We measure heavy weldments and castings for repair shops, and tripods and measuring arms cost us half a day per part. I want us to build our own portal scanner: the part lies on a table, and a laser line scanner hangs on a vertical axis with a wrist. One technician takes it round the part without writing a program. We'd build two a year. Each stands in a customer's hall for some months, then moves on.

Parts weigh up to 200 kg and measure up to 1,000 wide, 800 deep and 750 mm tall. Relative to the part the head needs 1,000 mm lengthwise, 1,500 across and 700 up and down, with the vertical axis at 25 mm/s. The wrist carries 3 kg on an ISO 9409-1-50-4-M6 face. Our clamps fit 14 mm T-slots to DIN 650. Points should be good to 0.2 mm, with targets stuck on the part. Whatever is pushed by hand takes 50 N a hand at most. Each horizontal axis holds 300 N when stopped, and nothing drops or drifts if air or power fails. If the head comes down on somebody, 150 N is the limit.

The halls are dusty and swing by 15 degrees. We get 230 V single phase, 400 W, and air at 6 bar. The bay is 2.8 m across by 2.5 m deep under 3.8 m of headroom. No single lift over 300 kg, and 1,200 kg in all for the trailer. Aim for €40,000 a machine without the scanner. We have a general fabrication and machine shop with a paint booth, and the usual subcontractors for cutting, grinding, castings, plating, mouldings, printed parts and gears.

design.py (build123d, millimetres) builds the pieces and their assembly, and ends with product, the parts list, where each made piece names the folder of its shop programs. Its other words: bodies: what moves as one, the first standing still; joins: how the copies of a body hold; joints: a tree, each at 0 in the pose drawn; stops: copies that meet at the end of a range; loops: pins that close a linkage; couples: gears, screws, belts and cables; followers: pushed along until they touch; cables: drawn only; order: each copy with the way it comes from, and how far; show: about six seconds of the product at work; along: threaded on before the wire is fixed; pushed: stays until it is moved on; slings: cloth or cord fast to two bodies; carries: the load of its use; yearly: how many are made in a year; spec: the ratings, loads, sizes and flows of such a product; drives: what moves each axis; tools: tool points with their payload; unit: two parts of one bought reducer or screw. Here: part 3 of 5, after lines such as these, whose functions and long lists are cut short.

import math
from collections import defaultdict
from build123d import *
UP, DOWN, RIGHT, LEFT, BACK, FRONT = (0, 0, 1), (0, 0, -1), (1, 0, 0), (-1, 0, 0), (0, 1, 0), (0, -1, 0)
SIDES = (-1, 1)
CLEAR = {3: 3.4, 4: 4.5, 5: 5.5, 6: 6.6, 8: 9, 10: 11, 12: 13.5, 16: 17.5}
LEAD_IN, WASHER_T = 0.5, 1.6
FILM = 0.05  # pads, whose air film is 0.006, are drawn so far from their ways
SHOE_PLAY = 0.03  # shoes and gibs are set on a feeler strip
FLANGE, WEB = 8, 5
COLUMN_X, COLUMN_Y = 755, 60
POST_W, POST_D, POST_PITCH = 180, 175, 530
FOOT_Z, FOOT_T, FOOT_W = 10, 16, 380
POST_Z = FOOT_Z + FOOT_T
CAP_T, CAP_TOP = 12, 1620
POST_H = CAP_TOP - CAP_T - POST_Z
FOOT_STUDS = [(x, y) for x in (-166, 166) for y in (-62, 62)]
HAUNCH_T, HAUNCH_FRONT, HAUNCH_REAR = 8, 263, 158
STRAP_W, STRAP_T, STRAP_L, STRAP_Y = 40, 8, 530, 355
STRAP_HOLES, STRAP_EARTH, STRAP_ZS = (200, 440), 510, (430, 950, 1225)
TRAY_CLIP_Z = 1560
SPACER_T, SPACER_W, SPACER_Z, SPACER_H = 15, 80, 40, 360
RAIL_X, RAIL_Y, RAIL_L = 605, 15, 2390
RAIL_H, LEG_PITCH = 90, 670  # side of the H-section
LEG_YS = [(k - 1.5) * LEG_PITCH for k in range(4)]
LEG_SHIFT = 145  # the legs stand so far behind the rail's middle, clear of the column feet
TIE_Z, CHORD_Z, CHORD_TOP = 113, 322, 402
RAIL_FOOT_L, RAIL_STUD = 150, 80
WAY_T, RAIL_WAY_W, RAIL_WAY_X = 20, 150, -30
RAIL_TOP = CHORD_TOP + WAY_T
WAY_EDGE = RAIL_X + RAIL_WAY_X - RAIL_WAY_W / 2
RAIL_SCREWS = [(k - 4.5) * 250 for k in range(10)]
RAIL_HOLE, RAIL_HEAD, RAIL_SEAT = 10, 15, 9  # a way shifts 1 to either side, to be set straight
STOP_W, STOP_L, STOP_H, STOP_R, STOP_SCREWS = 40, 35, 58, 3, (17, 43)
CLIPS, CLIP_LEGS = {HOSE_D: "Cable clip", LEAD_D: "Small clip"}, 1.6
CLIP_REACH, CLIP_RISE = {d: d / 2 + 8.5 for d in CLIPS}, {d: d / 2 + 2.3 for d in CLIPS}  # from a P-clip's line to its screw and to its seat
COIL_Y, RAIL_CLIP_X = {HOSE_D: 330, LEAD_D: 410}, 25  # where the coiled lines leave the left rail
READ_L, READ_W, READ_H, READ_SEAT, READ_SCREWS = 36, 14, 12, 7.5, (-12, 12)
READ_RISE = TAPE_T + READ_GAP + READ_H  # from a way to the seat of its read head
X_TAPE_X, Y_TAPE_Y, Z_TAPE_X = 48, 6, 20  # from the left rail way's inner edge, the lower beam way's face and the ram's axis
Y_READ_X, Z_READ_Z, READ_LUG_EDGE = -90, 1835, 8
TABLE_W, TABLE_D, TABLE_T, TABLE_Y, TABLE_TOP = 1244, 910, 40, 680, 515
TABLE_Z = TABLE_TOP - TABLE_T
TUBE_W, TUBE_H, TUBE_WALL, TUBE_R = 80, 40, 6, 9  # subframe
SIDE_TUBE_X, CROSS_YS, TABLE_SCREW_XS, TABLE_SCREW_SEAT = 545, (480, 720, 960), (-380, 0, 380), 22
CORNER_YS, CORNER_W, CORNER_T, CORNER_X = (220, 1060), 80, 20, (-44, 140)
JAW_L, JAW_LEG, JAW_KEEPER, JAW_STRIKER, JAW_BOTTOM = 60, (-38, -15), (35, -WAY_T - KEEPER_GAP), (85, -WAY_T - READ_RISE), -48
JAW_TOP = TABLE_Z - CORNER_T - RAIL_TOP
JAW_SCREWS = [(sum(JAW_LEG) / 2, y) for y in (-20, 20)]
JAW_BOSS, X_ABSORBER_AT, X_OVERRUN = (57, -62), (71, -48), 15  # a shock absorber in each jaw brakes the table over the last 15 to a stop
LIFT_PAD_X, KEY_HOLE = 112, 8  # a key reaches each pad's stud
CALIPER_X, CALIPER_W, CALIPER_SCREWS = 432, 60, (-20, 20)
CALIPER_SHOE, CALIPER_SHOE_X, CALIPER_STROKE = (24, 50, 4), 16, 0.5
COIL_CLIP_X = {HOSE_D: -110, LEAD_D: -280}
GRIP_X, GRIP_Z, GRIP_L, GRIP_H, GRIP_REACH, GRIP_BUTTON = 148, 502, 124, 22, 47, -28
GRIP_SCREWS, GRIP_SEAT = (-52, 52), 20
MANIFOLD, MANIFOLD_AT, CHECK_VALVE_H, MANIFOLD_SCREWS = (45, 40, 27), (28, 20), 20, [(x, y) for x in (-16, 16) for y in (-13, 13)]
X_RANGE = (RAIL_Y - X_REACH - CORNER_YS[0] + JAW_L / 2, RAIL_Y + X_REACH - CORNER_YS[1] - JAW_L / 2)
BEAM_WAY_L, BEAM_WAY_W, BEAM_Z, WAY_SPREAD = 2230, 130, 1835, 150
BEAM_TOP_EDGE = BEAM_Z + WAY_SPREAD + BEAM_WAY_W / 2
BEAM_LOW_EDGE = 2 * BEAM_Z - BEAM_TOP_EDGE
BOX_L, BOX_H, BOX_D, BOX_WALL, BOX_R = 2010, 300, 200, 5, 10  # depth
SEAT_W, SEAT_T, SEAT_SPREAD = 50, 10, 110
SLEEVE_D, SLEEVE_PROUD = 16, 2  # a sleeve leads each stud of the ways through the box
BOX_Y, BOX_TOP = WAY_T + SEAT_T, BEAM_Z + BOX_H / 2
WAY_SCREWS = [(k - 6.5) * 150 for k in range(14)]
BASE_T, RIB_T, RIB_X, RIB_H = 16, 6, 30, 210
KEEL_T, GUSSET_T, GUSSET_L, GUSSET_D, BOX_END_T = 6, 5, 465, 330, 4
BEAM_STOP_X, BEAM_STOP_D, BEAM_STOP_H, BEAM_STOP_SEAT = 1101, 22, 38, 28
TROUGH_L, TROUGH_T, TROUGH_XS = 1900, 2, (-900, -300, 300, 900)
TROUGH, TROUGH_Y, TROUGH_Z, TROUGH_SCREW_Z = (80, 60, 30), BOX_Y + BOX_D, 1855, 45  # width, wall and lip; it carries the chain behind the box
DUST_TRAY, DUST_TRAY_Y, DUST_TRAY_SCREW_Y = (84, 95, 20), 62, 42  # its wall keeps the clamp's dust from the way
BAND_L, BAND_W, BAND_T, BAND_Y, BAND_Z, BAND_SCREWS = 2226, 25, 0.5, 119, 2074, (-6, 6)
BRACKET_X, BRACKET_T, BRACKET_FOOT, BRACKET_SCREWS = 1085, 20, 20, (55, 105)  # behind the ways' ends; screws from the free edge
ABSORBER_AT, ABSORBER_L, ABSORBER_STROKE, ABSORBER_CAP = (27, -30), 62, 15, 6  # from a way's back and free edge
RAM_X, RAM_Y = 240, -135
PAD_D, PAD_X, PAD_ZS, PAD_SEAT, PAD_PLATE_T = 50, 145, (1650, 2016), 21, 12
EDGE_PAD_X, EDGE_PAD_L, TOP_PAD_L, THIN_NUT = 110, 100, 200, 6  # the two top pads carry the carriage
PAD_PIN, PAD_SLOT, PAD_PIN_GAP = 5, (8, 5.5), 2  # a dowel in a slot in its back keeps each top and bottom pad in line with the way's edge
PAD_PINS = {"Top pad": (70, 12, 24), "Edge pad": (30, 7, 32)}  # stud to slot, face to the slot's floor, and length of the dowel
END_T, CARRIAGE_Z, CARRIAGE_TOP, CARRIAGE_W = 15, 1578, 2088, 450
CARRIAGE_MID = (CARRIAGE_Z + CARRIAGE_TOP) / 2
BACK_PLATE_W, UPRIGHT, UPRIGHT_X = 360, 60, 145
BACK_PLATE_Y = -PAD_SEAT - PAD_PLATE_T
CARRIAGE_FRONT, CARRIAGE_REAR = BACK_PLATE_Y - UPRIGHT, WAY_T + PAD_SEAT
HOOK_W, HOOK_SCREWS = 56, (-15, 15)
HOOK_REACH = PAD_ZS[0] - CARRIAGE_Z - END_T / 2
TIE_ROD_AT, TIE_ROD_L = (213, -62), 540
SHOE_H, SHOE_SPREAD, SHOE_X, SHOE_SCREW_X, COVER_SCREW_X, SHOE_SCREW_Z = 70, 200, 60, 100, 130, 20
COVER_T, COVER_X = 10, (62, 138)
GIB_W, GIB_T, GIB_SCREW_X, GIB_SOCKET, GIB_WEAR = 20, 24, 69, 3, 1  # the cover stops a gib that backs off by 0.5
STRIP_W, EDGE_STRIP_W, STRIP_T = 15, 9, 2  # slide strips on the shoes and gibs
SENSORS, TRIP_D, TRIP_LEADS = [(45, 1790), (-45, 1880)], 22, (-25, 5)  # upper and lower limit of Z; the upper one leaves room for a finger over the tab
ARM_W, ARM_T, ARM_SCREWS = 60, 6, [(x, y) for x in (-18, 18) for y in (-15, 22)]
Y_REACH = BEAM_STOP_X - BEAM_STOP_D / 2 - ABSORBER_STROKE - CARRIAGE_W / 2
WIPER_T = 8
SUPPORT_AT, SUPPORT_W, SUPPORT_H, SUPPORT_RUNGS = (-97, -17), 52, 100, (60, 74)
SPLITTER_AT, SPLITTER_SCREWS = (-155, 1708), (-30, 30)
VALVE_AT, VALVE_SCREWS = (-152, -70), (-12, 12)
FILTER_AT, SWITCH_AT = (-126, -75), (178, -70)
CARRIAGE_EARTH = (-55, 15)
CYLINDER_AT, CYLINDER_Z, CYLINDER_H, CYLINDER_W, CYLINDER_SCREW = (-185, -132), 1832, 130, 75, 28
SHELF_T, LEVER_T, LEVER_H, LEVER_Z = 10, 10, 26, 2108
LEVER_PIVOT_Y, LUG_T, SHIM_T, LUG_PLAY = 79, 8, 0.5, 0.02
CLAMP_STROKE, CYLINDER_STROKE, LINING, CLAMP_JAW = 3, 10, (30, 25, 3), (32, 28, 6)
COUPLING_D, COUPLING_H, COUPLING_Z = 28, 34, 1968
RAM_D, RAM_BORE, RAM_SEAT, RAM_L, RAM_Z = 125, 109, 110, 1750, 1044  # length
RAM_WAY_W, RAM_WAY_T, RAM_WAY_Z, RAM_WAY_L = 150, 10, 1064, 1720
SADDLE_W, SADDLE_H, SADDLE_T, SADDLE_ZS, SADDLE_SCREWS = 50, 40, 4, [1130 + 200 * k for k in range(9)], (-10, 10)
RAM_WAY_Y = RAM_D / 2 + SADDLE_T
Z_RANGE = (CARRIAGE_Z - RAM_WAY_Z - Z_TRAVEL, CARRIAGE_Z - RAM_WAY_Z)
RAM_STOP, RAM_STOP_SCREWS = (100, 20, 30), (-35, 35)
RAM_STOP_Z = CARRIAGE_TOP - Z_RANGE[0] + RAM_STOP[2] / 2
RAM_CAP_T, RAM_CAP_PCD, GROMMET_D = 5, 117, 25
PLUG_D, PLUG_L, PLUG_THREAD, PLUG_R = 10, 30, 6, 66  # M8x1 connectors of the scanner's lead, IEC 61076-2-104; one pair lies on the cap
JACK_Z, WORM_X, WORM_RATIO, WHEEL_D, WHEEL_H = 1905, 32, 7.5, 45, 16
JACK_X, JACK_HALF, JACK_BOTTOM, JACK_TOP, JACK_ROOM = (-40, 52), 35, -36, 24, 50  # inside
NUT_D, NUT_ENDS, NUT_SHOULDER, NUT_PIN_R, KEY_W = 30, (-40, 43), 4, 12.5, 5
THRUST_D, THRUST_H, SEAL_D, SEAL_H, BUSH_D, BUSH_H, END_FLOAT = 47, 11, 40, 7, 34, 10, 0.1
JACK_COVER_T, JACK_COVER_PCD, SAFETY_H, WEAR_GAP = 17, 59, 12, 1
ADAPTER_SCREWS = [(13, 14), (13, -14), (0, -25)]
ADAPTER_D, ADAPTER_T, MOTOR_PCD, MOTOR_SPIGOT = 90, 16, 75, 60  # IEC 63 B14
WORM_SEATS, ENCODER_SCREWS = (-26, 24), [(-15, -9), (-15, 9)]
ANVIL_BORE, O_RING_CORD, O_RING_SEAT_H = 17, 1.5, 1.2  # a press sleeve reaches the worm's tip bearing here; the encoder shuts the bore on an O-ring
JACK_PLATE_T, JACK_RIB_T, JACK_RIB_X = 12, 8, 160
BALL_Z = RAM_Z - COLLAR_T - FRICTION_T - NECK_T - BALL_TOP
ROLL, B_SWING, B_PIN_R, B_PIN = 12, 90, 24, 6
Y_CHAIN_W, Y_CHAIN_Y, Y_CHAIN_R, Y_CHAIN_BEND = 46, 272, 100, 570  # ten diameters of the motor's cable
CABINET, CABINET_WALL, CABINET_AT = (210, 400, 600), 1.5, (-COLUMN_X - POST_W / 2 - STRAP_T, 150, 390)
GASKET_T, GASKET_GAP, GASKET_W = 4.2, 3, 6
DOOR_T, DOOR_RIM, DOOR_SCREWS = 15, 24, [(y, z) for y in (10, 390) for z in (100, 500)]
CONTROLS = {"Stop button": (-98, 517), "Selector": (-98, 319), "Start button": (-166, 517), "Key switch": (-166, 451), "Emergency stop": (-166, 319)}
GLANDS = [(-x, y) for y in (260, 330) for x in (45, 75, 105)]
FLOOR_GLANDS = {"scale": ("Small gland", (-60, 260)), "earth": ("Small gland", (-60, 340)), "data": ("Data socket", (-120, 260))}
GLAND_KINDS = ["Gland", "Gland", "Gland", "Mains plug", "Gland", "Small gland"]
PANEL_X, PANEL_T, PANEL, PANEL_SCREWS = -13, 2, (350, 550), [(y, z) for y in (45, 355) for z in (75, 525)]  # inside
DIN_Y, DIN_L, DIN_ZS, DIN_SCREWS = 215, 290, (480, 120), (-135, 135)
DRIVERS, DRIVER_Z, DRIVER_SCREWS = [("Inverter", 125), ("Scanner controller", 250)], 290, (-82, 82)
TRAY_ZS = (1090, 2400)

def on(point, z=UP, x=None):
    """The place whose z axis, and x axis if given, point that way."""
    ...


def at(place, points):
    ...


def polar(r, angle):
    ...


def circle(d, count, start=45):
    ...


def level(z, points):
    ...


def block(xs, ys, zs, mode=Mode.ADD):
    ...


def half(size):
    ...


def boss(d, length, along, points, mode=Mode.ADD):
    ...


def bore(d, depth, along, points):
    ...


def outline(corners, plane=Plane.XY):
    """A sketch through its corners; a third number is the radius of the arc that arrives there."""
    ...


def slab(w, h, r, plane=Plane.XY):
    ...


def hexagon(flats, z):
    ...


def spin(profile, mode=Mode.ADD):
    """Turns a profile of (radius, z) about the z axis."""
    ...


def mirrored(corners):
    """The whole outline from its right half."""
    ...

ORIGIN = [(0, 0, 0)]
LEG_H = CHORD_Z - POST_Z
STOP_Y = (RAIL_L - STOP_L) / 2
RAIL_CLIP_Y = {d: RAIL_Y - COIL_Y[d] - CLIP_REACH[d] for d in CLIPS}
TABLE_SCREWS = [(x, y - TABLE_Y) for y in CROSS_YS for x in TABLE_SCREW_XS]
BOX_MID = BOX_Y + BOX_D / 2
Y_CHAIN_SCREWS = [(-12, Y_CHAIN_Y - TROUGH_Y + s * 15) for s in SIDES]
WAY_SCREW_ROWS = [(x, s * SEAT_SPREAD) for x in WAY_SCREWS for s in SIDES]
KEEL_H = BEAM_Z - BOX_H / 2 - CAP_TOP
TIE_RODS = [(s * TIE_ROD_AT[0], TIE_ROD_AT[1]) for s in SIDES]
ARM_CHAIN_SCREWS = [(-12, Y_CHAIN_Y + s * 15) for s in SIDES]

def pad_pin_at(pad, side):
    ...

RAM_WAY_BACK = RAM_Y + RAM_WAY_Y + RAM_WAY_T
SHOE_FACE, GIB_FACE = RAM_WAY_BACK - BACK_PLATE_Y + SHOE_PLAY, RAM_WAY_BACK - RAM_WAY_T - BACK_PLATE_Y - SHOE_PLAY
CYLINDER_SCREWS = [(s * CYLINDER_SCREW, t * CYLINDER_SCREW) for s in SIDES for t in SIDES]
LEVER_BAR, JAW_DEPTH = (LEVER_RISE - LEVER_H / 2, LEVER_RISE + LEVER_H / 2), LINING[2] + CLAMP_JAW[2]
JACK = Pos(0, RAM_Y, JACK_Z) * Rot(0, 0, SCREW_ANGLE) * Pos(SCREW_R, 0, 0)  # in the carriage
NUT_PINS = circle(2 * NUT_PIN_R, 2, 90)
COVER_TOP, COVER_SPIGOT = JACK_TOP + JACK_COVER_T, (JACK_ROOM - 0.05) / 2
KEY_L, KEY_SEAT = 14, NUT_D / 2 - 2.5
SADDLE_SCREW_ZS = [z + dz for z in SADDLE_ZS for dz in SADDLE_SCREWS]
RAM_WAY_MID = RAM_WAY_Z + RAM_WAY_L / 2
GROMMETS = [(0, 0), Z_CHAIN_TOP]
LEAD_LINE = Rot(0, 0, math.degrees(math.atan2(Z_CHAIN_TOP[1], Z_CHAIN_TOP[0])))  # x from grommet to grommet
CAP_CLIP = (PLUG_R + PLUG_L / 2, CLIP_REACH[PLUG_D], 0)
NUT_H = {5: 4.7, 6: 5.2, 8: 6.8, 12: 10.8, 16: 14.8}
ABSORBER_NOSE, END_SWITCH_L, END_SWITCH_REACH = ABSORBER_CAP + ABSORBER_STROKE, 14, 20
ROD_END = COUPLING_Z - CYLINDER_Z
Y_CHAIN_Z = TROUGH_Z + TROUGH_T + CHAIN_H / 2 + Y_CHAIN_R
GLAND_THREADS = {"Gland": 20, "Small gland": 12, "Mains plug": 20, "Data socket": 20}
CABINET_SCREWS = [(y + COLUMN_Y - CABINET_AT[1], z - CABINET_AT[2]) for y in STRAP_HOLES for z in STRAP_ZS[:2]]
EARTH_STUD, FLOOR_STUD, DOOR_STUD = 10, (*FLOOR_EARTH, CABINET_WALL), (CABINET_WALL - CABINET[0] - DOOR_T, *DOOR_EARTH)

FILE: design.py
def make_enclosure():
    (d, w, h), t = CABINET, CABINET_WALL
    with BuildPart() as box:
        block((-d, 0), (0, w), (0, h))
        fillet(box.edges().filter_by(Axis.X), 3)
        block((t - d, -t), (t, w - t), (t, h - t), Mode.SUBTRACT)
        block((-d, 2 * t - d), (DOOR_RIM / 2, w - DOOR_RIM / 2), (DOOR_RIM / 2, h - DOOR_RIM / 2))  # the rim is hemmed
        block((-d, 2 * t - d), (DOOR_RIM, w - DOOR_RIM), (DOOR_RIM, h - DOOR_RIM), Mode.SUBTRACT)
        boss(14, 14, RIGHT, [(-d, y, z) for y, z in DOOR_SCREWS])
        bore(6, 12, RIGHT, [(-d, y, z) for y, z in DOOR_SCREWS])
        boss(5, EARTH_STUD, UP, [FLOOR_STUD])
        boss(12, -PANEL_X, LEFT, [(0, y, z) for y, z in PANEL_SCREWS])
        bore(6, 10, RIGHT, [(PANEL_X, y, z) for y, z in PANEL_SCREWS])
        bore(CLEAR[8], t, LEFT, [(0, y, z) for y, z in CABINET_SCREWS])
        bore(22.3, t, BACK, [(x, 0, z) for x, z in CONTROLS.values()])
        for way, mouths in ((DOWN, level(h, GLANDS)), (UP, [(*p, 0) for _, p in FLOOR_GLANDS.values()])):
            boss(26, 6, way, mouths)
        for kind, (x, y) in zip(GLAND_KINDS, GLANDS):
            bore(GLAND_THREADS[kind], 6, DOWN, [(x, y, h)])
        for kind, (x, y) in FLOOR_GLANDS.values():
            bore(GLAND_THREADS[kind], 6, UP, [(x, y, 0)])
    return box.part


def make_door():
    d, w, h = CABINET
    with BuildPart() as door:
        block((-d - DOOR_T, -d - 2), (1, w - 1), (3, h - 3))
        fillet(door.edges().filter_by(Axis.X), 3)
        block((CABINET_WALL - d - DOOR_T, -d), (2.5, w - 2.5), (4.5, h - 4.5), Mode.SUBTRACT)
        extrude(door_seam(), GASKET_GAP - DOOR_T)
        boss(13, DOOR_T, LEFT, [(-d, y, z) for y, z in DOOR_SCREWS])
        bore(CLEAR[6], DOOR_T, LEFT, [(-d, y, z) for y, z in DOOR_SCREWS])
        boss(5, EARTH_STUD, RIGHT, [DOOR_STUD])
    return door.part


def make_gland():
    with BuildPart() as gland:
        extrude(hexagon(24, 0), 5)
        spin([(0, -8), (10, -8), (10, 8), (11.5, 8), (11.5, 18), (8, 24), (0, 24)])
        bore(12.5, 32, UP, [(0, 0, -8)])
    return gland.part


def make_small_gland():
    with BuildPart() as gland:
        extrude(hexagon(15, 0), 3.5)
        spin([(0, -8), (6, -8), (6, 5.5), (8.35, 5.5), (8.35, 16), (6, 22), (0, 22)])
        bore(5, 30, UP, [(0, 0, -8)])
    return gland.part


def make_mains_plug():
    with BuildPart() as plug:
        spin([(0, -8), (10, -8), (10, 0), (13, 0), (13, 16), (11, 16), (11, 38), (7, 48), (0, 48)])
    return plug.part


def make_data_socket():
    """RJ45, IEC 60603-7."""
    with BuildPart() as body:
        spin([(0, -8), (10, -8), (10, 0), (13, 0), (13, 18), (0, 18)])
        block(half(11.8), half(7), (4, 18), Mode.SUBTRACT)
        block(half(6.2), (0, 6), (4, 18), Mode.SUBTRACT)
    return body.part

def door_seam():
    """The band that the gasket covers, on the door's rib."""
    d, w, h = CABINET
    with BuildSketch(Plane((-d - GASKET_GAP, w / 2, h / 2), x_dir=BACK, z_dir=RIGHT)) as band:
        RectangleRounded(w - 2 * (DOOR_RIM - GASKET_W), h - 2 * (DOOR_RIM - GASKET_W), GASKET_W + 2)
        RectangleRounded(w - 2 * DOOR_RIM, h - 2 * DOOR_RIM, 2, mode=Mode.SUBTRACT)
    return band.sketch


def make_gasket():
    """At its free thickness."""
    with BuildPart() as gasket:
        extrude(door_seam(), GASKET_T)
    return gasket.part


def make_earth_stud():
    with BuildPart() as stud:
        boss(5, 12, UP, ORIGIN)
        chamfer(stud.edges().sort_by(Axis.Z)[-1], 0.6)
    return stud.part


def make_earth_lug():
    with BuildPart() as lug:
        boss(10, 1, UP, ORIGIN)
        block(half(5), (0, 12), (0, 1))
        boss(5, 11, BACK, [(0, 9, 2.7)])
        bore(5.3, 1, UP, ORIGIN)
    return lug.part


def make_legend_plate():
    with BuildPart() as legend:
        with BuildSketch():
            with Locations((0, 7)):
                RectangleRounded(28, 42, 2)
            Circle(11.15, mode=Mode.SUBTRACT)
        extrude(amount=1)
    return legend.part


def operator(profile):
    """A 22 mm panel operator, seated on a 1 mm plate."""
    spin([(0, -12), (11, -12), (11, 1), (14, 1), (14, 8), *profile])


def make_push_button():
    with BuildPart() as button:
        operator([(12, 10), (11, 10), (11, 13), (0, 14)])
    return button.part


def make_key_switch():
    with BuildPart() as switch:
        operator([(10, 12), (9, 20), (0, 20)])
        block(half(2.4), half(18), (20, 40))
    return switch.part


def make_selector():
    with BuildPart() as switch:
        operator([(12, 12), (0, 12)])
        extrude(slab(7, 24, 3, Plane.XY.offset(12)), 13)
    return switch.part


def make_mushroom():
    with BuildPart() as button:
        operator([(10, 10), (10, 19), (20, 20), (20, 28), (12, 36, -9), (0, 37)])
    return button.part


def make_contact_block():
    with BuildPart() as contacts:
        boss(29, 12, DOWN, [(0, 0, -CABINET_WALL)])
        block(half(29), half(38), (-47, -13))
        bore(22, 12, DOWN, ORIGIN)
    return contacts.part


def make_din_rail():
    with BuildPart() as rail:
        extrude(outline(mirrored([(13.5, 0), (13.5, 6.5), (17.5, 6.5), (17.5, 7.5), (12.5, 7.5), (12.5, 1)]), Plane.YZ), DIN_L / 2, both=True)
        bore(CLEAR[4], 1, UP, [(x, 0, 0) for x in DIN_SCREWS])
    return rail.part


def make_din_module(w, h, d):
    """A case that clips on a 35 mm top-hat rail; terminals lie on its two shoulders."""
    with BuildPart() as case:
        block(half(w), half(h), (4, d - 18))
        block(half(w), half(45), (4, d))
        block(half(w), half(35), (6.5, 7.5), Mode.SUBTRACT)
        block(half(w), half(34), (4, 7.5), Mode.SUBTRACT)
        count = int(w // 9)
        bore(5, 4, DOWN, [(9 * (k - (count - 1) / 2), s * (h / 2 - 7), d - 18) for k in range(count) for s in SIDES])
    return case.part


def make_driver(w, h, d):
    """An inverter or controller on its finned heat sink."""
    with BuildPart() as case:
        block(half(w), half(h), (0, d))
        block(half(w), half(180), (0, 2))
        with Locations((0, 0, 20)):
            with GridLocations(8, 0, int(w // 8), 1):
                Box(5, h, 28, mode=Mode.SUBTRACT)
        block(half(w - 20), (20, 55), (d - 1, d), Mode.SUBTRACT)
        bore(CLEAR[4], 2, UP, [(0, y, 0) for y in DRIVER_SCREWS])
    return case.part


def make_tray():
    height, w, d, wire = TRAY_ZS[1] - TRAY_ZS[0], 100, 60, 4.5
    with BuildPart() as tray:
        boss(wire, height, UP, [(x, s * y, 0) for x, y in ((-5, 25), (-30, w / 2 - 2), (-d + 2, w / 2 - 2)) for s in SIDES])
        for z in range(10, height, 100):
            extrude(outline([(-d, -w / 2), (-6, -w / 2), (-6, w / 2), (-d, w / 2), (-d, w / 2 - 3), (-9, w / 2 - 3), (-9, 3 - w / 2), (-d, 3 - w / 2)], Plane.XY.offset(z)), 4)
        for z in (STRAP_ZS[2], TRAY_CLIP_Z):
            block((-4, 0), half(60), (z - TRAY_ZS[0] - 12, z - TRAY_ZS[0] + 12))
            bore(CLEAR[8], 4, LEFT, [(0, 0, z - TRAY_ZS[0])])
    return tray.part


REGULATOR_AT = (-32, -42)


def make_regulator():
    """From the screw of its bracket."""
    x, y = REGULATOR_AT
    with BuildPart() as body:
        block((-4, 0), (y - 28, 14), (-16, 12))
        block((-62, 0), (y - 28, y + 26), (9, 12))
        with Locations((x, y, 33)):
            Box(48, 48, 42)
        boss(32, 94, DOWN, [(x, y, 10)])
        boss(22, 12, FRONT, [(x + 6, y - 24, 36)])
        bore(20, 12, DOWN, [(x, y, 54)])
        bore(CLEAR[8], 4, LEFT, ORIGIN)
    return body.part


def make_regulator_knob():
    with BuildPart() as knob:
        spin([(0, 44), (10, 44), (10, 54), (12, 54), (12, 68), (16, 70), (16, 96), (14, 98), (0, 98)])
    return knob.part


PENDANT_L, PENDANT_W, PENDANT_T, BOOT_L = 180, 62, 58, 140


def make_pendant_case():
    with BuildPart() as case:
        Box(PENDANT_L, PENDANT_T, PENDANT_W)
        fillet(case.edges(), 11)
        block(half(PENDANT_L), (2, 10), half(PENDANT_W), Mode.SUBTRACT)
        block(half(PENDANT_L - 24), (2, 10), half(PENDANT_W - 12))
        block((PENDANT_L / 2 - 3, PENDANT_L / 2), half(36), half(36), Mode.SUBTRACT)
    return case.part


def make_pendant_trim():
    """The rubber joint of the case and the cable's boot."""
    end = PENDANT_L / 2
    with BuildPart() as trim:
        extrude(slab(PENDANT_L, PENDANT_W, 11, Plane.XZ.offset(-10)), 8)
        block(half(PENDANT_L - 24), (2, 10), half(PENDANT_W - 12), Mode.SUBTRACT)
        block((end - 3, end + 6), half(36), half(36))
        steps = [(x, r) for k in range(7) for x, r in ((end + 50 + 13 * k, 15 - 1.2 * k), (end + 59 + 13 * k, 15 - 1.2 * k))]
        revolve(outline([(end, 0), (end, 17), (end + 46, 17), *steps, (end + BOOT_L, 7), (end + BOOT_L, 0)]), Axis.X)
    return trim.part


def make_pendant_stop():
    with BuildPart() as button:
        spin([(0, 0), (12, 0), (12, 12), (19, 13), (19, 24), (13, 30, -7), (0, 31)])
    return button.part


def make_pendant_key():
    with BuildPart() as button:
        spin([(0, 0), (14, 0), (14, 7), (11, 7), (11, 11), (0, 11)])
    return button.part


# ---------------------------------------------------------------- assembly

places, bodies, joins, fasteners = defaultdict(list), defaultdict(list, frame=[]), [], {}
STANDARDS = {"Cap screw": "ISO4762", "Way screw": "ISO4762", "Sunk screw": "ISO10642", "Collar screw": "ISO10642", "Button screw": "ISO7380", "Hex bolt": "ISO4017", "Set screw": "ISO4026", "Stud": "ROD", "Dowel": "ISO2338", "Nut": "ISO4032",
             "Lock nut": "ISO7040"}


class Bench:
    """A sub-assembly: where its copies lie, what joins them, and the order in which they go together."""

    def __init__(self, name, at=Location(), body="frame"):
        self.name, self.at, self.body, self.steps = name, at, body, []

    def step(self, what, come, travel):
        """come: the way from which it comes, or a list of moves from its place outward."""
        turned = lambda way: [round(v, 6) for v in (self.at * Pos(way)).position - self.at.position]
        self.steps.append({"put": what, **({"path": [turned(move) for move in come]} if isinstance(come, list) else {"from": turned(come), "travel": travel})})

    def copy(self, piece, place, body=None):
        places[piece].append(self.at * (place if isinstance(place, Location) else Pos(place)))
        bodies[body or self.body].append(name := f"{piece}-{len(places[piece])}")
        return name

    def put(self, piece, place=(0, 0, 0), come=UP, travel=150, body=None, **joined):
        name = self.copy(piece, place, body)
        self.step([name], come, travel)
        joins.extend([name, other, how] for how, others in joined.items() for other in others)
        return name

    def unit(self, parts, place=(0, 0, 0), come=UP, travel=150):
        """The parts of one bought unit: (piece, body) or (piece, body, place)."""
        names = [self.copy(piece, own[0] if own else place, body) for piece, body, *own in parts]
        self.step(names, come, travel)
        return names

    def fasten(self, kind, size, along, points, body=None, travel=None, path=None):
        """Screws and studs that point along; nuts and dowels that stand on the points and go on that way."""
        piece, out = f"{kind} {size}", tuple(-v for v in along)
        fasteners[piece] = {"bought": f"{STANDARDS[kind]} {size}"}
        names = [self.copy(piece, on(p, out), body) for p in points]
        self.step(names, path or out, travel or int(size.partition("x")[2] or 60) + 20)
        return names

    def fit(self, other, come=UP, travel=150):
        self.steps.append({"group": other.name, "steps": other.steps})
        self.step(["@" + other.name], come, travel)

    def aside(self, name, at=Location(), body=None):
        return Bench(name, self.at * at, body or self.body)

    def scatter(self, piece, spots, come=UP, travel=30):
        """Several copies that go in the same way."""
        names = [self.copy(piece, place) for place in spots]
        self.step(names, come, travel)
        return names

    def clip(self, d, point, out, toward):
        """A P-clip and its screw at that point; the line lies beside the screw, that way."""
        name = self.put(CLIPS[d], on(point, out, tuple(-v for v in toward)), out, 30)
        self.fasten("Button screw", "M5x8", tuple(-v for v in out), [tuple(Vector(point) + Vector(out) * CLIP_LEGS)])
        return name

    def read_head(self, point, out, along):
        place = on(point, out, along)
        self.put("Read head", place, out, 30)
        self.fasten("Cap screw", "M4x16", tuple(-v for v in out), [(place * Pos(x, 0, READ_SEAT)).position for x in READ_SCREWS])

    def pad(self, piece, place, seat):
        """An air pad whose lock nut lies between it and the plate at that distance from the way."""
        pair = self.aside(f"{piece} {len(places[piece]) + 1}", place)
        pair.put(piece, (0, 0, FILM))
        pair.put("Pad nut", (0, 0, seat - THIN_NUT), travel=40)
        self.fit(pair, tuple(place.position - (place * Pos(UP)).position), 40)


def join(how, *pairs):
    joins.extend([a, b, how] for a, b in pairs)


def levelling_studs(bench, m, points):
    bench.fasten("Set screw", f"M{m}x75", DOWN, level(75, points))
    bench.fasten("Nut", f"M{m}", DOWN, level(POST_Z, points))


def build_column(side):
    """Two welded H-posts on their feet, under one cap."""
    column, mid, flanges, webs = Bench(f"column {side:+}", Pos(side * COLUMN_X, COLUMN_Y)), POST_Z + POST_H / 2, defaultdict(list), []
    for y in (POST_D / 2, POST_D / 2 + POST_PITCH):
        post = column.aside(f"post {side:+} at {y:.0f}")
        web = post.put("Post web", on((0, y - WEB / 2, mid), BACK, UP))
        for s in SIDES:
            place = on((s * (POST_W - FLANGE) / 2 - FLANGE / 2, y, mid), RIGHT, UP)
            flanges[s].append(post.put("Post flange" if s == side else "Post inner flange", place, (s, 0, 0), weld=[web]))
        post.put("Column foot", (0, y, FOOT_Z), DOWN, weld=[web, flanges[-1][-1], flanges[1][-1]])
        webs.append(web)
        if len(webs) == 1:
            column.fit(post)
            cap = column.put("Column cap", (0, 0, CAP_TOP - CAP_T), weld=[web, flanges[-1][0], flanges[1][0]])
        else:
            column.fit(post, DOWN)
            join("weld", (cap, web), (cap, flanges[-1][1]), (cap, flanges[1][1]))
    for s in SIDES:
        place = on((s * (POST_W + HAUNCH_T) / 2 - HAUNCH_T / 2, 0, CAP_TOP - CAP_T), RIGHT, BACK)
        column.put("Tray haunch" if s == side == -1 else "Haunch", place, (s, 0, 0), weld=flanges[s])
    for z in STRAP_ZS if side < 0 else ():
        column.put("Strap", on((-POST_W / 2 - STRAP_T, STRAP_Y, z), RIGHT, BACK), LEFT, weld=flanges[-1])
    levelling_studs(column, 16, [(x, y + POST_D / 2 + k * POST_PITCH) for k in (0, 1) for x, y in FOOT_STUDS])
    return column


def build_rail(side):
    """A welded ladder frame with its way; the left one is the right one turned round."""
    rail = Bench(f"rail {side:+}", Pos(side * RAIL_X, RAIL_Y) * Rot(0, 0, 90 - 90 * side))
    along = lambda z, x=0: on((x, 0, z), UP, BACK)
    sole = rail.put("Chord sole", along(CHORD_Z))
    web = rail.put("Chord web", on((-WEB / 2, 0, (CHORD_Z + CHORD_TOP) / 2), RIGHT, BACK), weld=[sole])
    top = rail.put("Chord top", along(CHORD_TOP - FLANGE), weld=[web])
    mid, studs, tie, tie_tops = POST_Z + LEG_H / 2, [], None, []
    for k, y in enumerate([y + side * LEG_SHIFT for y in LEG_YS]):
        leg = rail.aside(f"leg {side:+} {k + 1}")
        parts = [leg.put("Leg web", on((0, y - WEB / 2, mid), BACK, UP))]
        parts += [leg.put("Leg flange", on((s * (RAIL_H - FLANGE) / 2 - FLANGE / 2, y, mid), RIGHT, UP), (s, 0, 0), weld=parts[:1]) for s in SIDES]
        turn = (-90, 0, 0, 90)[k]
        leg.put("Rail foot", Pos(0, y, FOOT_Z) * Rot(0, 0, turn), DOWN, weld=parts)
        studs.append((polar(RAIL_STUD, turn)[0], y + polar(RAIL_STUD, turn)[1]))
        rail.fit(leg, BACK if k else DOWN)
        join("weld", *[(part, sole) for part in parts[1:]], *[(part, parts[0]) for part in tie or ()])
        if k < len(LEG_YS) - 1:
            beam, between = rail.aside(f"tie {side:+} {k + 1}"), y + LEG_PITCH / 2
            tie_web = beam.put("Tie web", on((-WEB / 2, between, TIE_Z + RAIL_H / 2), RIGHT, BACK))
            tie = [beam.put("Tie flange", on((0, between, TIE_Z + dz), UP, BACK), way, weld=[tie_web]) for dz, way in ((0, DOWN), (RAIL_H - FLANGE, UP))]
            rail.fit(beam, BACK)
            join("weld", *[(part, parts[0]) for part in tie])
            tie_tops.append(tie[1])
    for k in (0, 1):
        y = COLUMN_Y + SPACER_W / 2 + k * POST_PITCH
        place = rail.at.inverse() * on((side * (RAIL_X + RAIL_H / 2 + SPACER_T / 2) - SPACER_T / 2, y, SPACER_Z + SPACER_H / 2), RIGHT, UP)
        rail.put("Spacer plate", place, RIGHT, weld=[sole, tie_tops[1 + side * k]])
    levelling_studs(rail, 12, studs)
    way = rail.put("Rail way", along(CHORD_TOP, RAIL_WAY_X))
    rail.fasten("Way screw", "M8x20", DOWN, [(RAIL_WAY_X, y, RAIL_TOP - RAIL_SEAT) for y in RAIL_SCREWS])
    if side < 0:
        rail.put("Table tape", rail.at.inverse() * on((-WAY_EDGE - X_TAPE_X, CORNER_YS[0] + sum(X_RANGE) / 2, CHORD_TOP), DOWN, BACK), DOWN, 30, glue=[way])
        for line, y in RAIL_CLIP_Y.items():
            rail.clip(line, (RAIL_CLIP_X, y, CHORD_Z), DOWN, BACK)
    return rail


def fit_rail_ends(frame, side):
    rail = Bench("", Pos(side * RAIL_X, RAIL_Y) * Rot(0, 0, 90 - 90 * side))
    rail.steps, seat = frame.steps, CHORD_Z + FLANGE
    for s in SIDES:
        rail.put("Left hand stop" if s < 0 else "Right hand stop", (-WEB / 2, s * STOP_Y, seat), (0, s, 0))
        rail.fasten("Cap screw", "M8x20", LEFT, [(WEB / 2, s * STOP_Y, seat + z) for z in STOP_SCREWS], travel=70)
    frame.put("Guard", (side * (RAIL_X + RAIL_WAY_X + 3), RAIL_Y - RAIL_L / 2, RAIL_TOP), FRONT, glue=[f"Rail way-{1 + (side > 0)}"])


TABLE_VALVE = on((0, CROSS_YS[0] - TUBE_W / 2, TABLE_Z - TUBE_H / 2), FRONT, DOWN)
TABLE_GRIP = on((GRIP_X, TABLE_Y - TABLE_D / 2, GRIP_Z), FRONT, RIGHT)
TABLE_MANIFOLD = Pos(-WAY_EDGE - MANIFOLD_AT[0], CORNER_YS[0] - MANIFOLD_AT[1], TABLE_Z - CORNER_T)


def build_table():
    table, z = Bench("table", body="table"), TABLE_Z - TUBE_H / 2
    left = table.put("Side tube", on((-SIDE_TUBE_X, sum(CORNER_YS) / 2, z), UP, BACK))
    cross = [table.put(name, (0, y, z), weld=[left]) for name, y in zip(("Valve tube", "Cross tube", "Caliper tube"), CROSS_YS)]
    right = table.put("Side tube", on((SIDE_TUBE_X, sum(CORNER_YS) / 2, z), UP, BACK), weld=cross)
    corners = [Pos(s * WAY_EDGE, y, RAIL_TOP) * Rot(0, 0, 90 - 90 * s) for s in SIDES for y in CORNER_YS]
    for corner, tube in zip(corners, (left, left, right, right)):
        table.put("Corner plate", corner * Pos(0, 0, JAW_TOP), weld=[tube])
    for k, corner in enumerate(corners):
        seat, guide, face = table.aside("", corner), table.aside(f"jaw {k + 1}", corner), on((-FILM, 0, -WAY_T / 2), LEFT, BACK)
        seat.steps, sprung = table.steps, corner.position.X < 0
        seat.pad("Lift pad", on((LIFT_PAD_X, 0, 0), UP, BACK), JAW_TOP)
        guide.put("Spring jaw" if sprung else "Jaw")
        guide.unit([("Pad cartridge", None), ("Sprung pad", None)] if sprung else [("Edge pad", None)], face, RIGHT)
        guide.put("Cartridge nut" if sprung else "Pad nut", on((JAW_LEG[0], 0, -WAY_T / 2), LEFT), LEFT, 30)
        if k == 0:
            guide.read_head((X_TAPE_X, 0, JAW_STRIKER[1]), UP, BACK)
        inward = (-1, 1, 1, -1)[k]
        axis = lambda y: on((X_ABSORBER_AT[0], inward * y, X_ABSORBER_AT[1]), (0, inward, 0), RIGHT)
        guide.unit([("Table absorber", None), ("Table absorber plunger", None)], axis(-JAW_L / 2 - X_OVERRUN), (0, inward, 0))
        guide.put("Absorber nut", axis(JAW_L / 2), (0, inward, 0), 40)
        seat.fit(guide, LEFT, 200)
        seat.fasten("Sunk screw", "M10x40", DOWN, level(JAW_TOP + CORNER_T, JAW_SCREWS))
    shoe = lambda z, way: on((WAY_EDGE + CALIPER_SHOE_X, CROSS_YS[2], z), way, RIGHT)
    table.unit([("Caliper", None), ("Caliper shoe", "upper shoe", shoe(RAIL_TOP, UP)), ("Caliper shoe", "lower shoe", shoe(CHORD_TOP, DOWN))], (WAY_EDGE, CROSS_YS[2], RAIL_TOP), DOWN)
    table.fasten("Cap screw", "M6x16", UP, [(CALIPER_X, CROSS_YS[2] + y, TABLE_Z - TUBE_H - 8) for y in CALIPER_SCREWS])
    table.put("Valve", TABLE_VALVE, FRONT)
    table.fasten("Cap screw", "M5x35", BACK, [(TABLE_VALVE * Pos(0, y, 28)).position for y in VALVE_SCREWS])
    for line, x in COIL_CLIP_X.items():
        table.clip(line, (x, CROSS_YS[0] - TUBE_W / 2, z), FRONT, DOWN)
    table.put("Manifold", TABLE_MANIFOLD, FRONT)
    table.put("Check valve", TABLE_MANIFOLD * Pos(0, 0, CORNER_T))
    table.fasten("Cap screw", "M5x50", DOWN, at(TABLE_MANIFOLD, level(CORNER_T + CHECK_VALVE_H, MANIFOLD_SCREWS)))
    table.put("Table top", (0, TABLE_Y, TABLE_Z))
    seats = [(x, TABLE_Y + y) for x, y in TABLE_SCREWS]
    table.scatter("Washer M6", level(TABLE_Z + TABLE_SCREW_SEAT, seats))
    table.fasten("Cap screw", "M6x30", DOWN, level(TABLE_Z + TABLE_SCREW_SEAT + WASHER_T, seats))
    grip = table.put("Table grip", TABLE_GRIP, FRONT)
    table.fasten("Cap screw", "M5x35", BACK, at(TABLE_GRIP, [(x, 0, GRIP_SEAT) for x in GRIP_SCREWS]), travel=80)
    table.put("Release button", TABLE_GRIP * Pos(GRIP_BUTTON, 0, GRIP_REACH), FRONT, 30, glue=[grip])
    return table


def build_beam():
    beam = Bench("beam")
    box = beam.put("Beam box", (0, BOX_MID, BEAM_Z))
    sleeves = beam.scatter("Screw sleeve", [on((x, BOX_Y + BOX_WALL, BEAM_Z + z), BACK) for x, z in WAY_SCREW_ROWS], BACK, BOX_D + 20)
    join("weld", *[(sleeve, box) for sleeve in sleeves])
    keel = beam.put("Keel", on((0, COLUMN_Y + KEEL_T, CAP_TOP + KEEL_H / 2), FRONT, RIGHT), DOWN, weld=[box])
    for s in SIDES:
        beam.put("Box end", on((s * BOX_L / 2, BOX_MID, BEAM_Z), (s, 0, 0), BACK), (s, 0, 0), weld=[box])
        beam.put("Way seat", on((0, BOX_Y, BEAM_Z + s * SEAT_SPREAD), FRONT, (s, 0, 0)), FRONT, weld=[box])
        ribs = [beam.put("Beam rib", on((s * COLUMN_X + t * RIB_X - RIB_T / 2, COLUMN_Y, CAP_TOP + BASE_T), RIGHT, BACK), BACK, weld=[box]) for t in SIDES]
        base = beam.put("Beam base", (s * COLUMN_X, COLUMN_Y, CAP_TOP), DOWN, weld=ribs + [keel])
        corner = (s * (COLUMN_X - POST_W / 2), COLUMN_Y + KEEL_T, CAP_TOP + GUSSET_T * (s > 0))
        beam.put("Gusset", on(corner, (0, 0, -s), (-s, 0, 0)), DOWN, weld=[base, keel])
    for s in SIDES:
        beam.put("Beam way", on((0, 0, BEAM_Z + s * WAY_SPREAD), BACK, (-s, 0, 0)), FRONT)
        for kind, size, y in (("Stud", "M8x235", WAY_T - 11 + 235), ("Nut", "M8", BOX_Y + BOX_D + SLEEVE_PROUD)):
            beam.fasten(kind, size, FRONT, [(x, y, BEAM_Z + s * SEAT_SPREAD) for x in WAY_SCREWS])
    beam.put("Beam tape", (Y_READ_X, Y_TAPE_Y, BEAM_LOW_EDGE + BEAM_WAY_W), FRONT, glue=["Beam way-1"])
    return beam


Y_READ, Z_READ = (Y_READ_X, Y_TAPE_Y, BEAM_LOW_EDGE + BEAM_WAY_W + READ_RISE), (Z_TAPE_X, RAM_WAY_BACK + READ_RISE, Z_READ_Z)


def build_carriage():
    carriage, front = Bench("carriage", Pos(RAM_X, 0), "carriage"), CARRIAGE_FRONT
    back = carriage.put("Back plate", on((0, -PAD_SEAT, CARRIAGE_MID), FRONT, RIGHT))
    left, right = [carriage.put(name, on((s * UPRIGHT_X, front + UPRIGHT / 2, CARRIAGE_MID), FRONT, UP), FRONT, weld=[back]) for s, name in zip(SIDES, ("Left upright", "Right upright"))]
    bottom = carriage.put("Bottom plate", (0, 0, CARRIAGE_Z), DOWN, weld=[back, left, right])
    top = carriage.put("Top plate", (0, 0, CARRIAGE_TOP - END_T), weld=[back, left, right])
    carriage.put("Cylinder shelf", (*CYLINDER_AT, CYLINDER_Z - SHELF_T), FRONT, weld=[left])
    seat = carriage.put("Jack plate", (0, 0, JACK_Z + JACK_BOTTOM - JACK_PLATE_T), FRONT, weld=[right])
    carriage.put("Jack rib", on((JACK_RIB_X, front, JACK_Z + JACK_BOTTOM - JACK_PLATE_T), RIGHT, BACK), DOWN, weld=[right, seat])
    pivot_at, jaw_at = lambda x: on((CYLINDER_AT[0] + x, LEVER_PIVOT_Y, BAND_Z), RIGHT, BACK), lambda z: (CYLINDER_AT[0], BAND_Y, BAND_Z + z)
    lugs = [carriage.put("Lever lug", pivot_at(s * ((LEVER_T + LUG_T) / 2 + SHIM_T + LUG_PLAY) - LUG_T / 2), weld=[top]) for s in SIDES]
    anvil = carriage.put("Clamp jaw", jaw_at(-JAW_DEPTH), weld=lugs)
    shoes = [(s, CARRIAGE_MID + t * SHOE_SPREAD) for s in SIDES for t in SIDES]
    shoe_at = lambda s, y, z: on((0, y, z), FRONT, (s, 0, 0))
    for s, z in shoes:
        carriage.put("Shoe seat", shoe_at(s, BACK_PLATE_Y, z), FRONT, weld=[back])
    carriage.put("Head lug", Y_READ, BACK, weld=[back])
    carriage.put("Head lug", on(Z_READ, BACK, UP), FRONT, 30, weld=[back])
    carriage.put("Lining", jaw_at(-LINING[2]), glue=[anvil])
    carriage.read_head(Y_READ, DOWN, RIGHT)
    carriage.read_head(Z_READ, FRONT, UP)
    for x, y in TIE_RODS:
        carriage.put("Tie rod", (x, y, CARRIAGE_MID - TIE_ROD_L / 2), travel=TIE_ROD_L + 20)
        carriage.fasten("Nut", "M6", DOWN, [(x, y, CARRIAGE_TOP)])
        carriage.fasten("Nut", "M6", UP, [(x, y, CARRIAGE_Z)])
    for s in SIDES:
        for z in PAD_ZS:
            carriage.pad("Face pad", on((s * PAD_X, 0, z), FRONT), PAD_SEAT)
        for t, pad, end, edge, z in ((1, "Top pad", top, BEAM_TOP_EDGE, CARRIAGE_TOP), (-1, "Edge pad", bottom, BEAM_LOW_EDGE, CARRIAGE_Z)):
            _, floor, length = PAD_PINS[pad]
            join("press", (*carriage.fasten("Dowel", f"{PAD_PIN}x{length}", (0, 0, -t), [(*pad_pin_at(pad, s), edge + t * (floor + PAD_PIN_GAP))]), end))
            carriage.put(pad, on((s * EDGE_PAD_X, WAY_T / 2, edge + t * FILM), (0, 0, t), (-s, 0, 0)), (0, 0, -t), 60)
            carriage.put("Pad nut", on((s * EDGE_PAD_X, WAY_T / 2, z), (0, 0, t)), (0, 0, t), 30)
    for x, z in SENSORS:
        carriage.put("Sensor", on((x, RAM_WAY_BACK + 2, z), FRONT), BACK, 70)
        carriage.put("Pad nut", on((x, -PAD_SEAT, z), BACK), BACK, 40)
    for s, z in shoes:
        row = lambda x, y: [(s * x, y, z + u * SHOE_SCREW_Z) for u in SIDES]
        shoe, gib = [carriage.aside(f"{part} {s:+} at {z:.0f}") for part in ("shoe", "gib")]
        strip_at = lambda y, way: on((s * (SHOE_X + STRIP_W / 2), BACK_PLATE_Y + y, z), way, UP)
        lined = shoe.put("Shoe", Pos(0, BACK_PLATE_Y, z) * Rot(0, 90 - 90 * s, 0))
        shoe.put("Slide strip", strip_at(SHOE_FACE, BACK), FRONT, 30, glue=[lined])
        edge_at = (s * (RAM_WAY_W / 2 + SHOE_PLAY), BACK_PLATE_Y + (SHOE_FACE + GIB_FACE + GIB_WEAR) / 2, z)
        shoe.put("Edge strip", on(edge_at, (s, 0, 0), UP), (-s, 0, 0), 30, glue=[lined])
        carriage.fit(shoe, FRONT, 80)
        lined = gib.put("Gib", shoe_at(s, BACK_PLATE_Y + GIB_FACE, z))
        gib.put("Slide strip", strip_at(GIB_FACE, FRONT), BACK, 30, glue=[lined])
        carriage.fit(gib, FRONT, 80)
        carriage.put("Shoe cover", shoe_at(s, front, z), FRONT)
        for x, size in ((SHOE_SCREW_X, "M6x80"), (COVER_SCREW_X, "M6x16")):
            carriage.fasten("Cap screw", size, BACK, row(x, front - COVER_T))
        carriage.fasten("Set screw", "M6x25", BACK, row(GIB_SCREW_X, BACK_PLATE_Y + GIB_FACE - GIB_T + GIB_SOCKET - 25))
        carriage.fasten("Nut", "M6", BACK, row(GIB_SCREW_X, front - COVER_T))
    cylinder = carriage.aside("clamp cylinder", Pos(*CYLINDER_AT, CYLINDER_Z), "clamp rod")
    cylinder.unit([("Clamp cylinder", "carriage"), ("Clamp piston", None)])
    cylinder.put("Rod coupling", (0, 0, ROD_END))
    cylinder.fasten("Stud", "M8x100", DOWN, [(0, 0, LEVER_Z - CYLINDER_Z - 18)])
    for z in (ROD_END + COUPLING_H, LEVER_Z - CYLINDER_Z - 32 - NUT_H[8]):
        cylinder.fasten("Nut", "M8", DOWN, [(0, 0, z)], travel=110)
    cylinder.put("Clevis", (0, 0, LEVER_Z - CYLINDER_Z))
    carriage.fit(cylinder, FRONT)
    carriage.fasten("Cap screw", "M6x20", UP, [(CYLINDER_AT[0] + x, CYLINDER_AT[1] + y, CYLINDER_Z - SHELF_T) for x, y in CYLINDER_SCREWS])
    lever = carriage.aside("clamp lever", body="clamp lever")
    bar = lever.put("Clamp lever", pivot_at(-LEVER_T / 2))
    lever.put("Lining", jaw_at(BAND_T), DOWN, glue=[lever.put("Clamp jaw", jaw_at(BAND_T + LINING[2]), DOWN, weld=[bar])])
    carriage.fit(lever)
    carriage.scatter("Shim ring", [pivot_at(s * ((LEVER_T + SHIM_T) / 2 + LUG_PLAY) - SHIM_T / 2) for s in SIDES], DOWN, 40)
    pivot, = carriage.fasten("Dowel", "8x28", RIGHT, [pivot_at(14).position])
    pin, = carriage.fasten("Dowel", "8x20", RIGHT, [(CYLINDER_AT[0] + 10, CYLINDER_AT[1], LEVER_Z)], "clamp rod")
    join("press", (pivot, "Lever lug-1"), (pivot, "Lever lug-2"), (pin, "Clevis-1"))
    carriage.put("Splitter", on((SPLITTER_AT[0], front, SPLITTER_AT[1]), FRONT, RIGHT), FRONT)
    carriage.fasten("Cap screw", "M4x16", BACK, [(SPLITTER_AT[0], front - 10, SPLITTER_AT[1] + z) for z in SPLITTER_SCREWS])
    carriage.put("Valve", (*VALVE_AT, CARRIAGE_TOP))
    carriage.fasten("Cap screw", "M5x35", DOWN, [(VALVE_AT[0], VALVE_AT[1] + y, CARRIAGE_TOP + 28) for y in VALVE_SCREWS])
    carriage.put("Fine filter", (*FILTER_AT, CARRIAGE_TOP))
    carriage.fasten("Cap screw", "M5x12", DOWN, [(*FILTER_AT, CARRIAGE_TOP + 4)])
    carriage.put("Pressure switch", (*SWITCH_AT, CARRIAGE_TOP), travel=30)
    carriage.put("Cable support", (*SUPPORT_AT, CARRIAGE_TOP))
    carriage.fasten("Button screw", "M5x8", DOWN, [(*SUPPORT_AT, CARRIAGE_TOP + 2)])
    carriage.put("Earth lug", (*CARRIAGE_EARTH, CARRIAGE_TOP), travel=30)  # on a spot left bare
    carriage.fasten("Button screw", "M5x8", DOWN, [(*CARRIAGE_EARTH, CARRIAGE_TOP + 1)])
    return carriage


def fit_chain(frame, name, place, fixed, moving, come):
    frame.unit([(name, fixed), (f"{name} foot", fixed), (f"{name} head", moving)], place, come)


ABSORBER_X = Y_REACH + PAD_X + HOOK_W / 2


def fit_way_ends(frame):
    """Two shock absorbers at each end meet the carriage's hooks, above and below its centre of mass; the upper brackets carry the brake band."""
    for s in SIDES:
        for t, name, edge in ((-1, "Absorber block", BEAM_LOW_EDGE), (1, "Band bracket", BEAM_TOP_EDGE)):
            axis = lambda x: on((s * x, WAY_T + ABSORBER_AT[0], edge + t * ABSORBER_AT[1]), (s, 0, 0), DOWN)
            frame.put(name, on((s * BRACKET_X - t * BRACKET_T / 2, WAY_T, edge), (t, 0, 0), BACK), BACK)
            frame.fasten("Cap screw", "M8x30", FRONT, [(s * BRACKET_X, WAY_T + BRACKET_FOOT, edge - t * z) for z in BRACKET_SCREWS])
            frame.unit([("Absorber", None), ("Absorber plunger", None)], axis(ABSORBER_X), (s, 0, 0))
            frame.put("Pad nut", axis(BRACKET_X + BRACKET_T / 2), (s, 0, 0), 40)
        frame.put("End switch", axis(ABSORBER_X + ABSORBER_NOSE), (-s, 0, 0), 60)
    frame.put("Brake band", (0, BAND_Y, BAND_Z), BACK)
    slots = [(s * BRACKET_X, BAND_Y + y) for s in SIDES for y in BAND_SCREWS]
    frame.scatter("Washer M5", level(BAND_Z + BAND_T, slots))
    frame.fasten("Cap screw", "M5x12", DOWN, level(BAND_Z + BAND_T + 1, slots))

def close_carriage(frame):
    """What goes on once the carriage hangs on the ways; the wipers follow the setting of the pads."""
    carriage = Bench("", Pos(RAM_X, 0), "carriage")
    carriage.steps = frame.steps
    for s in SIDES:
        for t, z in zip(SIDES, (CARRIAGE_Z + END_T / 2, CARRIAGE_TOP - END_T / 2)):
            hook = carriage.aside(f"hook {s:+}{t:+}", on((s * PAD_X, CARRIAGE_REAR, z), BACK, (t, 0, 0)))
            hook.put("Hook")
            hook.pad("Face pad", Pos(0, HOOK_REACH, -PAD_SEAT), PAD_SEAT)
            carriage.fit(hook, (s, 0, 0), 1400)
            carriage.fasten("Sunk screw", "M8x30", FRONT, [(s * PAD_X + x, CARRIAGE_REAR + PAD_PLATE_T, z) for x in HOOK_SCREWS])
        for t in SIDES:
            carriage.put("Wiper", on((s * (BACK_PLATE_W - WIPER_T) / 2 - WIPER_T / 2, -PAD_SEAT / 2, BEAM_Z + t * WAY_SPREAD), RIGHT, UP), [(s * 80, 0, 0), (0, -400, 0)], glue=["Back plate-1"])
        place = on((s * (CARRIAGE_W - WIPER_T) / 2 - WIPER_T / 2, WAY_T / 2, (BEAM_TOP_EDGE + CARRIAGE_TOP - END_T) / 2), RIGHT, UP)
        carriage.put("Edge wiper", place, (s, 0, 0), 40, glue=["Top plate-1"])
    frame.put("Dust tray", (0, DUST_TRAY_Y, BOX_TOP), RIGHT, BEAM_WAY_L)
    frame.fasten("Button screw", "M5x8", DOWN, [(x, DUST_TRAY_Y + DUST_TRAY_SCREW_Y, BOX_TOP + TROUGH_T) for x in TROUGH_XS])
    fit_way_ends(frame)
    frame.put("Trough", (0, TROUGH_Y, TROUGH_Z), BACK)
    frame.fasten("Button screw", "M5x8", FRONT, [(x, TROUGH_Y + TROUGH_T, TROUGH_Z + TROUGH_SCREW_Z) for x in TROUGH_XS])
    fit_chain(frame, "Beam chain", on((Y_CHAIN_BEND, Y_CHAIN_Y, Y_CHAIN_Z), BACK, LEFT), "frame", "carriage", UP)
    anchors = [(x, TROUGH_Y + y) for x, y in Y_CHAIN_SCREWS]
    frame.fasten("Button screw", "M5x12", DOWN, level(TROUGH_Z + TROUGH_T + 2, anchors))
    frame.fasten("Nut", "M5", UP, level(TROUGH_Z, anchors))
    carriage.put("Chain arm", (0, 0, CARRIAGE_TOP))
    carriage.fasten("Cap screw", "M8x20", DOWN, level(CARRIAGE_TOP + ARM_T, ARM_SCREWS))
    carriage.fasten("Cap screw", "M5x16", DOWN, level(CARRIAGE_TOP + ARM_T, ARM_CHAIN_SCREWS))
    for s in SIDES:
        frame.put("Beam stop", (s * BEAM_STOP_X, WAY_T / 2, BEAM_TOP_EDGE))
        frame.fasten("Cap screw", "M8x40", DOWN, [(s * BEAM_STOP_X, WAY_T / 2, BEAM_TOP_EDGE + BEAM_STOP_SEAT)])


def build_jack():
    jack, axis = Bench("jack", Pos(RAM_X, 0) * JACK, "carriage"), lambda y: on((WORM_X, y, 0), BACK, RIGHT)
    housing = jack.put("Jack housing")
    jack.put("Nut bush", (0, 0, JACK_BOTTOM + SEAL_H), DOWN, 30, press=[housing])
    jack.put("Grease nipple", on((JACK_X[1], 0, 0), RIGHT), RIGHT, 20)
    jack.put("Nut seal", (0, 0, JACK_BOTTOM), DOWN, 20, press=[housing])
    far = jack.unit([("Worm tip inner ring", "Z worm"), ("Worm tip outer ring", None)], axis(WORM_SEATS[1]), FRONT, 80)
    jack.unit([("Thrust washer", "Z nut"), ("Thrust seat", None)], on((0, 0, -WHEEL_H / 2), DOWN), travel=60)
    nut = jack.aside("drive nut", body="Z nut")
    nut.put("Drive nut")
    nut.put("Key", on((-KEY_SEAT, 0, 0), LEFT, UP), LEFT, 20)
    nut.put("Worm wheel", come=DOWN, travel=60)
    jack.fit(nut)
    jack.unit([("Thrust washer", "Z nut"), ("Thrust seat", None)], (0, 0, WHEEL_H / 2 + NUT_SHOULDER), travel=60)
    shaft = jack.aside("worm", body="Z worm")
    worm = shaft.put("Worm", axis(0))
    shaft.put("Magnet", axis(WORM_SEATS[1] + 5), BACK, 20, glue=[worm])
    jack.fit(shaft, FRONT, 90)  # the tip bearing's inner ring stands on a sleeve while the worm and then its other bearing are pressed in
    near = jack.unit([("Worm inner ring", "Z worm"), ("Worm outer ring", None)], axis(WORM_SEATS[0] - 5), FRONT, 40)
    lid = jack.aside("jack cover")
    cover = lid.put("Jack cover")
    lid.put("Nut bush", (0, 0, COVER_TOP - SEAL_H - BUSH_H), travel=30, press=[cover])
    jack.fit(lid, travel=50)
    jack.put("Nut seal", on((0, 0, COVER_TOP), DOWN), travel=40, press=[cover])
    jack.fasten("Cap screw", "M4x25", DOWN, level(COVER_TOP, circle(JACK_COVER_PCD, 4)))
    join("press", (far[0], worm), (near[0], worm), (far[1], housing), (near[1], housing))
    motor = jack.aside("lift motor", axis(-JACK_HALF))
    adapter = motor.put("Motor adapter")
    motor.put("Worm seal", (0, 0, 3 - ADAPTER_T), DOWN, 20, press=[adapter])
    motor.unit([("Motor case", None), ("Motor cowl", None), ("Motor rotor", "Z worm")], (0, 0, -ADAPTER_T), DOWN)
    motor.fasten("Sunk screw", "M5x25", DOWN, level(0, circle(MOTOR_PCD, 4)))
    jack.fit(motor, FRONT)
    jack.fasten("Cap screw", "M5x45", FRONT, [(WORM_X + x, 0, z) for x, z in ADAPTER_SCREWS], travel=100)
    jack.put("Encoder O-ring", axis(JACK_HALF - O_RING_SEAT_H / 2), BACK, 20)
    jack.put("Encoder", axis(JACK_HALF), BACK)
    jack.fasten("Cap screw", "M4x8", FRONT, [(WORM_X + x, JACK_HALF + 3, z) for x, z in ENCODER_SCREWS])
    jack.put("Safety nut", (0, 0, NUT_ENDS[1] + WEAR_GAP), travel=30, body="Z nut")
    jack.fasten("Cap screw", "M2.5x20", DOWN, level(NUT_ENDS[1] + WEAR_GAP + SAFETY_H, NUT_PINS), "Z nut")  # they stand off the drive nut, set with thread locker
    return jack


def build_ram():
    ram = Bench("ram", Pos(RAM_X, RAM_Y), "ram")
    ram.put("Ram tube", (0, 0, RAM_Z))
    for z in SADDLE_ZS:
        ram.put("Way saddle", on((0, 0, z), UP, BACK), BACK, 30)
    way = ram.put("Ram way", on((0, RAM_WAY_Y, RAM_WAY_MID), BACK, UP), BACK)
    ram.fasten("Sunk screw", "M5x25", FRONT, [(0, RAM_WAY_Y + RAM_WAY_T, z) for z in SADDLE_SCREW_ZS])
    ram.put("Ram tape", on((Z_TAPE_X, RAM_WAY_Y + RAM_WAY_T, Z_READ_Z - sum(Z_RANGE) / 2), BACK, UP), BACK, glue=[way])
    ram.put("Ram stop", on((0, RAM_WAY_Y + RAM_WAY_T, RAM_STOP_Z), BACK, RIGHT), BACK)
    ram.fasten("Cap screw", "M8x30", FRONT, [(x, RAM_WAY_Y + RAM_WAY_T + RAM_STOP[1], RAM_STOP_Z) for x in RAM_STOP_SCREWS])
    cap = ram.put("Ram cap", (0, 0, RAM_Z + RAM_L))
    for x, y in GROMMETS:
        ram.put("Grommet", (x, y, RAM_Z + RAM_L), travel=20, glue=[cap])
    ram.fasten("Cap screw", "M4x12", DOWN, level(RAM_Z + RAM_L + RAM_CAP_T, circle(RAM_CAP_PCD, 4, 0)))
    lead, axis = ram.aside("", Pos(0, 0, RAM_Z + RAM_L + RAM_CAP_T) * LEAD_LINE), on((PLUG_R, 0, CLIP_RISE[PLUG_D]), RIGHT)
    lead.steps = ram.steps
    lead.put("Lead socket", axis, LEFT, 40, clamp=[lead.clip(PLUG_D, CAP_CLIP, UP, FRONT)])
    lead.put("Lead plug", axis, LEFT, 20)
    return ram


BALL_AT = on((RAM_X, RAM_Y, BALL_Z), FRONT, RIGHT)
HEAD_AT = BALL_AT * Rot(0, 0, ROLL)


def preload(bench, piece, height, z, way, body):
    """Two disc springs, rim to rim, on a bearing's inner ring."""
    for k in (0, 1):
        bench.put(piece, on((0, 0, z + way * 2 * height * k), (0, 0, way * (1 - 2 * k))), (0, 0, way), 90, body)
